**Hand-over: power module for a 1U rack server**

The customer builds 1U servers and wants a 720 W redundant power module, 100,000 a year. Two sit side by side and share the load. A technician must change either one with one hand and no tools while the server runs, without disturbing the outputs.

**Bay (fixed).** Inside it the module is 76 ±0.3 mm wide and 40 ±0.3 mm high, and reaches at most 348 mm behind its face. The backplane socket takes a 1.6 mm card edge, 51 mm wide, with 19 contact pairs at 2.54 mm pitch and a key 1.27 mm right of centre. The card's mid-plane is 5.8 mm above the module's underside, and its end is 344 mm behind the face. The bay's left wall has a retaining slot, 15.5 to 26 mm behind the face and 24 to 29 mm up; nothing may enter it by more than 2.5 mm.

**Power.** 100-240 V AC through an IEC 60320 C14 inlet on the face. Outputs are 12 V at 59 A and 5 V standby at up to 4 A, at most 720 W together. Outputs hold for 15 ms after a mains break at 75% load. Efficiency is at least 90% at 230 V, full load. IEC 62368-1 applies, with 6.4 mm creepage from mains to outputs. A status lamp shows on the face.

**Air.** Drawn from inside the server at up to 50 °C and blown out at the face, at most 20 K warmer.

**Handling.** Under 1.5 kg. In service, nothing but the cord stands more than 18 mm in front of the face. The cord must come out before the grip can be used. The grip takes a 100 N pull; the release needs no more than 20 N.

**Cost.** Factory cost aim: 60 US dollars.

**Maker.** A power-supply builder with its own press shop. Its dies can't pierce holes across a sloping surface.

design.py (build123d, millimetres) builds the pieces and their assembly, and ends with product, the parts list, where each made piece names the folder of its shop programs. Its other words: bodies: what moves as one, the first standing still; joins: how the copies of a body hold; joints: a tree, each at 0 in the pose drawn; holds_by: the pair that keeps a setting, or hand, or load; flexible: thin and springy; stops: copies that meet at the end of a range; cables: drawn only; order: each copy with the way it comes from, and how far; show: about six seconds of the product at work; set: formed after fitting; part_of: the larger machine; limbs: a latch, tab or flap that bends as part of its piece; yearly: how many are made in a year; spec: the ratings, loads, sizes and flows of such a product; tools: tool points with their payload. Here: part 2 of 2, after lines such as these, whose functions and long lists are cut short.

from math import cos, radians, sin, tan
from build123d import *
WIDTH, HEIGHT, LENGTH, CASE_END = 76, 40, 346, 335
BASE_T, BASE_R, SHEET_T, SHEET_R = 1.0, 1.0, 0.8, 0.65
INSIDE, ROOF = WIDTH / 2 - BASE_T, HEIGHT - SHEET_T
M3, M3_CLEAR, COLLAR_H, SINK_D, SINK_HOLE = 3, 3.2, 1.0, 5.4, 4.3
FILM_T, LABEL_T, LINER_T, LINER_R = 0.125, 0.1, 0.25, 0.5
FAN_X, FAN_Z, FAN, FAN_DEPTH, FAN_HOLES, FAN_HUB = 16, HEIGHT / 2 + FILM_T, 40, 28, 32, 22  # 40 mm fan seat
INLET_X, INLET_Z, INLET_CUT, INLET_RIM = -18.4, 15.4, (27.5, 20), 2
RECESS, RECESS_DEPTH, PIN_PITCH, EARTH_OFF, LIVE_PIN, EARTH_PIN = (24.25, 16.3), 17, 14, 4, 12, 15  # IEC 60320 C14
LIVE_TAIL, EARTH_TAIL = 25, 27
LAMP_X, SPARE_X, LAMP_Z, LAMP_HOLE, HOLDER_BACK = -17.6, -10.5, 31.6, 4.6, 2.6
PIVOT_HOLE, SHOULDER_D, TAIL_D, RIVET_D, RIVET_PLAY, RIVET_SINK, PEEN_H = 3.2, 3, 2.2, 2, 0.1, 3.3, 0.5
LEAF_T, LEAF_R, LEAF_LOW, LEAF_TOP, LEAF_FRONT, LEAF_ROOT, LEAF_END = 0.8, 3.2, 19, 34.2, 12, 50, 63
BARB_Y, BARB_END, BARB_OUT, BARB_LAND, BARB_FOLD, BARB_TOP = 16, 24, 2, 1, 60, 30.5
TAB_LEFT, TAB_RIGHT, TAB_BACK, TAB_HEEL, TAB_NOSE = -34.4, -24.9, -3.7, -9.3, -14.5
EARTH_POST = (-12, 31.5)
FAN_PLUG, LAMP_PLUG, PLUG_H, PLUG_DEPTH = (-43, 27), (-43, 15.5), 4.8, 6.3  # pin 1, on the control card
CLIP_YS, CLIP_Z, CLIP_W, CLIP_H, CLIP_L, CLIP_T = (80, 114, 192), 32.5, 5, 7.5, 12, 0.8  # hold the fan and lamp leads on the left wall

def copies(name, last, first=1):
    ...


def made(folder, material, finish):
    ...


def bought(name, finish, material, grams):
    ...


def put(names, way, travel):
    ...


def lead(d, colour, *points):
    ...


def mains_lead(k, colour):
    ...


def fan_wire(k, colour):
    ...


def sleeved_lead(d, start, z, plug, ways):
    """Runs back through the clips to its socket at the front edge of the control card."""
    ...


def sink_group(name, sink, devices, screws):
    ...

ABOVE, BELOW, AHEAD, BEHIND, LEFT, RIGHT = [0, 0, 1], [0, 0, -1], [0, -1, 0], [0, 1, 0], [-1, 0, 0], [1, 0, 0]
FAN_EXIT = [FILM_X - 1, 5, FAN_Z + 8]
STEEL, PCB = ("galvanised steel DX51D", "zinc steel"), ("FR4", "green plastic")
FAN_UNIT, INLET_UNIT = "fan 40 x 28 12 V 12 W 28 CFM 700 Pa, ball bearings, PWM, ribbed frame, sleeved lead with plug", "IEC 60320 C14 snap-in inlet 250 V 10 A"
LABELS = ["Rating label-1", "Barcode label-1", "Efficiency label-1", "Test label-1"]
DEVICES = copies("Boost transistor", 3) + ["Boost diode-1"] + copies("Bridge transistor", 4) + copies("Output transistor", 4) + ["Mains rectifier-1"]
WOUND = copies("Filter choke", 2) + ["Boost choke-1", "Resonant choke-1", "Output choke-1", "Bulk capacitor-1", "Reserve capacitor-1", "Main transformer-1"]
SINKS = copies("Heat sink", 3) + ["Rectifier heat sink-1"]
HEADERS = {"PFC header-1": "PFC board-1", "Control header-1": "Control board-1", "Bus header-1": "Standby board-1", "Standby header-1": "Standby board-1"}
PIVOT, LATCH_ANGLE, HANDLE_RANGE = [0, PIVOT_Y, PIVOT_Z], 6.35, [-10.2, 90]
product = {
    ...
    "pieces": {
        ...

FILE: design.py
        "Liner": {**made("liner", "PET", "black plastic"), "flexible": True},
        "Cover liner": made("cover_liner", "PET", "black plastic"),
        "Air baffle": made("baffle", "PC V0", "black plastic"),
        "Board pad": made("board_pad", "rubber EPDM", "black rubber"),
        "Core pad": made("core_pad", "rubber EPDM", "black rubber"),
        "Rating label": made("rating_label", "PET", "white plastic"),
        "Barcode label": made("barcode_label", "PET", "white plastic"),

        "Efficiency label": made("efficiency_label", "PET", "#d9bd55 plastic"),
        "Test label": made("test_label", "PET", "white plastic"),
        "Heat sink": made("heat_sink", "aluminium 6063-T6", "aluminium"),
        "Rectifier heat sink": made("rectifier_sink", "aluminium 6063-T6", "aluminium"),
        "Main board": made("main_board", *PCB),
        "PFC board": made("pfc_board", *PCB),
        "Control board": made("control_board", *PCB),
        "Standby board": made("standby_board", *PCB),
        "Case screw": {**bought("thin-head countersunk screw M3x4, head 5.4 x 0.55, cross recess, locking patch", "nickel", "steel", 0.3),
                       "threads": [{"male": True, "d": M3, "pitch": 0.5, "from": [0, 0, -0.6], "to": [0, 0, -4]}]},
        "Fan screw": {**bought("countersunk thread-forming fan screw 4x10, cross recess", "nickel", "steel", 0.8),
                      "threads": [{"male": True, "d": 4, "pitch": -1.4, "from": [0, 0, -0.6], "to": [0, 0, -10]}]},
        # the pan-head screws are fitted with thread lock
        "Board screw": {"bought": "ISO7045 M3x6"},
        "Sink screw": {"bought": "ISO7045 M3x6"},
        "Earth stud": {"bought": "STUD M3x8"},
        "Earth nut": {"bought": "ISO4032 M3"},
        "Device screw": {"bought": "ISO7045 M3x8"},
        "Standoff": {"bought": "STANDOFF M3x5"},
        "Wave washer": {**bought("wave washer 3.2 x 8 x 0.2, one bow, 0.8 high free, 17 N at 0.5", "stainless steel", "stainless spring steel 301", 0.07), "flexible": True},
        "Toothed washer": bought("toothed lock washer DIN 6798 A 3.2", "zinc steel", "steel", 0.06),
        "Earth lug": bought("crimp ring terminal M3, 1.5 mm2", "tin", "copper", 0.5),
        "Cable clip": bought("adhesive cable clip 5 x 12", "white plastic", "PA6 V0", 0.2),
        "Fan frame": bought(FAN_UNIT, "black plastic", "PBT-GF30 V0", 34),
        "Fan rotor": bought(FAN_UNIT, "black plastic", "PBT-GF30 V0", 15),
        "Fan hub seal": bought(FAN_UNIT, "white plastic", "PET", 0.1),
        "Inlet": bought(INLET_UNIT, "black plastic", "PA6-GF30 V0", 6),
        "Inlet pin": bought(INLET_UNIT, "nickel", "brass", 1.4),
        "Earth pin": bought(INLET_UNIT, "nickel", "brass", 1.6),
        "Lamp": {"bought": "LED 3", "finish": "clear"},
        "Lamp holder": bought("snap-in panel holder for a 3 mm LED", "black plastic", "PA6 V0", 0.1),
        "PFC header": bought("right-angle pin header 1 x 15, 2.54 mm", "black plastic", "PBT-GF30 V0", 1),
        "Control header": bought("right-angle pin header 1 x 22, 2.54 mm", "black plastic", "PBT-GF30 V0", 1.5),
        "Bus header": bought("right-angle pin header 1 x 5, 2.54 mm, two pins left out", "black plastic", "PBT-GF30 V0", 0.3),
        "Standby header": bought("right-angle pin header 1 x 5, 2.54 mm", "black plastic", "PBT-GF30 V0", 0.4),
        "Mains rectifier": bought("bridge rectifier GBJ2506, 600 V 25 A, loss 14 W", "black plastic", "epoxy", 7),
        "Boost transistor": bought("MOSFET 650 V 190 mOhm TO-220F, loss 3.5 W", "black plastic", "epoxy", 2),
        "Boost diode": bought("SiC diode 600 V 10 A TO-220F, loss 4 W", "black plastic", "epoxy", 2),
        "Bridge transistor": bought("MOSFET 500 V 220 mOhm TO-220F, loss 2 W", "black plastic", "epoxy", 2),
        "Output transistor": bought("MOSFET 60 V 2.9 mOhm TO-220F, loss 2.5 W", "black plastic", "epoxy", 2),
        "Filter choke": bought("common-mode choke 2 x 2 mH 10 A", "copper", "nanocrystalline iron", 24),
        "Boost choke": bought("ring-core choke 270 uH 10 A, 60 turns on a 27 mm High Flux core, on a base", "copper", "nickel-iron powder", 60),
        "Resonant choke": bought("ring-core choke 12 uH 4 A", "copper", "iron powder", 11),
        "Output choke": bought("ring-core choke 2 uH 60 A", "copper", "iron powder", 42),
        "Bulk capacitor": bought("electrolytic capacitor 470 uF 450 V 105 C 5000 h, 30 x 45", "#3a2a28 plastic", "aluminium", 48),
        "Reserve capacitor": bought("electrolytic capacitor 180 uF 450 V 105 C 5000 h, 22 x 35", "#3a2a28 plastic", "aluminium", 20),
        "Thermal switch": bought("bimetal thermal switch TO-220, normally closed, opens at 105 C, in the standby controller's enable line", "black plastic", "PBT-GF30 V0", 1.5),
        "Main transformer": bought("transformer PQ32/30, 24 : 1 + 1 turns, reinforced insulation", "#d8b93c plastic", "ferrite", 95),
    },
    "bodies": {"case": ["Base-1"], "handle": ["Handle-1"], "rotor": ["Fan rotor-1"]},
    "joins": [
        *[[name, "Base-1", "press"] for name in copies("Standoff", 6) + ["Earth stud-1"]],  # self-clinched, heads flush in the floor
        *[[name, "Base-1", "stake"] for name in copies("Pivot rivet", 2)],
        *[[name, other, "stake"] for name in copies("Leaf rivet", 2) for other in ("Latch leaf-1", "Base-1")],
        ["Latch tab-1", "Latch leaf-1", "press"],  # it is the tongue's two teeth that keep it on
        ["Inlet-1", "Face-1", "snap"], ["Lamp holder-1", "Face-1", "snap"], ["Lamp-1", "Lamp holder-1", "snap"],
        *[[name, "Fan frame-1", "glue"] for name in copies("Fan film", 2)], *[[name, "Liner-1", "glue"] for name in copies("Cable clip", 3)],
        ["Air baffle-1", "Cover liner-1", "glue"], ["Board pad-1", "Main board-1", "glue"], ["Core pad-1", "Main transformer-1", "glue"],
        *[[name, "Main board-1", "glue"] for name in WOUND + ["PFC board-1", "Control board-1", "Standby board-1"]],  # a bead of silicone
        *[[name, "Main cover-1", "glue"] for name in LABELS + ["Cover liner-1"]],
        *[[name, "Main board-1", "solder"] for name in DEVICES + WOUND + list(HEADERS)],
        *[[header, card, "solder"] for header, card in HEADERS.items()],
        ["Thermal switch-1", "Standby board-1", "solder"],
    ],
    "joints": [
        {"name": "handle", "type": "hinge", "on": "case", "moves": "handle", "at": PIVOT, "axis": LEFT, "range": HANDLE_RANGE, "holds_by": ["Wave washer-1", "Handle-1"]},
        {"name": "fan", "type": "hinge", "on": "case", "moves": "rotor", "at": [FAN_X, FAN_DEPTH / 2, FAN_Z], "axis": BEHIND},
    ],
    # the leaf bends all along its length, so the barb draws in 3 and not the 3.7 of a hinge
    "limbs": [{"name": "latch", "of": "Latch leaf-1", "box": [[-WIDTH, TAB_NOSE, 0], [0, LEAF_ROOT, HEIGHT]], "at": [SHEET_T + LEAF_T / 2 - INSIDE, LEAF_ROOT, BARB_TOP],
               "axis": ABOVE, "range": [0, LATCH_ANGLE], "with": ["Latch tab-1"]}],

    "stops": [{"joint": "handle", "at": HANDLE_RANGE[0], "between": ["Handle-1", "Inlet-1"]},
              {"joint": "handle", "at": HANDLE_RANGE[1], "between": ["Handle-1", "Face-1"]},
              {"joint": "latch", "at": LATCH_ANGLE, "between": ["latch", "Face-1"]}],
    # the leads are soldered and sleeved at inlet and lamp, and end in plugs or the crimped lug
    "cables": [
        mains_lead(0, "brown"), mains_lead(1, "blue"),
        lead(2.6, "green", ([INLET_X, EARTH_TAIL, INLET_Z - EARTH_OFF / 2], BEHIND), ([-29, EARTH_POST[1], 9], BELOW), ([EARTH_POST[0] - 10.5, EARTH_POST[1], BASE_T + 2], RIGHT)),
        *[fan_wire(k, colour) for k, colour in enumerate(("black", "red", "blue", "yellow"))],
        # the fan's four wires and the lamp's two each run in a 600 V sleeve from end to end, put on before the plug
        sleeved_lead(3, FAN_EXIT, CLIP_Z + 1.2, FAN_PLUG, 4), sleeved_lead(2.4, [LAMP_X, HOLDER_BACK + 5, LAMP_Z], CLIP_Z - 1.7, LAMP_PLUG, 2),
    ],
    "order": [
        put("Base", ABOVE, 10),
        put(copies("Standoff", 6) + ["Earth stud-1"], BELOW, 12),
        {"group": "face", "steps": [
            put("Face", ABOVE, 10),
            {"put": ["Fan frame-1", "Fan rotor-1", "Fan hub seal-1"], "path": [[-1.1, 0, 0], [0, 30, 0]]},
            put(copies("Fan screw", 4), AHEAD, 15),
            put("Fan film", ABOVE, 10),
            put(["Fan film-2"], BELOW, 10)]},
        put(["@face"], AHEAD, 55),
        put(copies("Case screw", 2), LEFT, 10),
        put(copies("Case screw", 4, 3), RIGHT, 10),
        {"put": ["Latch leaf-1"], "path": [[4.5, 0, 0], [0, 0, 2.5], [6, 0, 0], [0, 0, 30]]},
        put(copies("Leaf rivet", 2), LEFT, 10),
        put(["Inlet-1", *copies("Inlet pin", 2), "Earth pin-1"], AHEAD, 35),
        put("Lamp holder", AHEAD, 10),
        put("Lamp", BEHIND, 15),
        put("Handle", AHEAD, 20),
        put(copies("Wave washer", 2), ABOVE, 15),
        {"put": ["Pivot rivet-1"], "path": [[10, 0, 0], [0, -15, 0]]},
        {"put": ["Pivot rivet-2"], "path": [[-10, 0, 0], [0, -15, 0]]},
        put("Latch tab", AHEAD, 20),
        put("Toothed washer", ABOVE, 45),
        put("Earth lug", ABOVE, 45),
        put(["Toothed washer-2"], ABOVE, 45),
        put("Earth nut", ABOVE, 45),
        {"group": "electronics", "steps": [
            put("Main board", ABOVE, 10),
            *[sink_group(f"sink {k + 1}", sink, DEVICES[4 * k:4 * k + 4], copies("Device screw", 13)[4 * k:4 * k + 4]) for k, sink in enumerate(SINKS)],
            *[put([f"@sink {k + 1}"], ABOVE, 20) for k in range(len(SINKS))],
            put(copies("Sink screw", 8), BELOW, 10),
            put(WOUND, ABOVE, 40),
            {"group": "PFC card", "steps": [put("PFC board", ABOVE, 10), put("PFC header", RIGHT, 10)]},
            {"group": "control card", "steps": [put("Control board", ABOVE, 10), put("Control header", RIGHT, 10)]},
            {"group": "standby card", "steps": [put("Standby board", ABOVE, 10), put(["Bus header-1", "Standby header-1", "Thermal switch-1"], LEFT, 25)]},
            *[put([card], ABOVE, 40) for card in ("@PFC card", "@control card", "@standby card")],
            put("Board pad", BELOW, 10),
            put("Core pad", ABOVE, 10)]},
        *[{"put": [name], "path": [[0, 0, 4.5], [0, 27, 0], [0, 0, 45]]} for name in ("Liner-1", "@electronics")],
        put(copies("Board screw", 6), ABOVE, 45),
        {"put": copies("Cable clip", 3), "path": [[1, 0, 0], [0, 0, 15]]},
        {"group": "cover", "steps": [put("Main cover", ABOVE, 10), put("Cover liner", BELOW, 30), put("Air baffle", BELOW, 30), put(LABELS, ABOVE, 10)]},
        put(["@cover"], ABOVE, 30),
        put(copies("Case screw", 7, 5), LEFT, 10),
        put(copies("Case screw", 10, 8), RIGHT, 10),
        put("Front cover", ABOVE, 15),
        put(copies("Case screw", 12, 11), ABOVE, 10),
        put(["Case screw-13"], RIGHT, 10),
    ],

    "show": [{"light": True, "seconds": 0.5}, {"move": {"fan": 1080}, "seconds": 2, "steady": True}, {"light": False, "seconds": 0.3},
             {"move": {"handle": 90}, "seconds": 1.2}, {"move": {"latch": LATCH_ANGLE}, "seconds": 0.6}, {"move": {"latch": 0}, "seconds": 0.4},
             {"move": {"handle": 0}, "seconds": 1}],
    "spec": {
        "size": [BARB_OUT + WIDTH + PEEN_H, LENGTH - TAB_NOSE, HEIGHT + 2 * FILM_T], "grams": 1362,
        "volts": 230, "watts": 720, "amps": {"Inlet pin-1": 9},  # it takes 100 to 240 V and draws 9 A at 100 V; the watts are its output
        "loads": [{"on": "Handle-1", "newtons": 100, "way": AHEAD}, {"joint": "latch", "newtons": 50}],
        "mates": [["Inlet-1", "C14"], ["Face-1", "fan 40 seat"]],
        "swap": {"pull": AHEAD, "grip": "Handle-1", "release": "latch", "tools": False},
        "air": {"in": BEHIND, "watts": 85, "rise": 15, "inlet": 50},  # the loss at 100 V and full load
    },
}
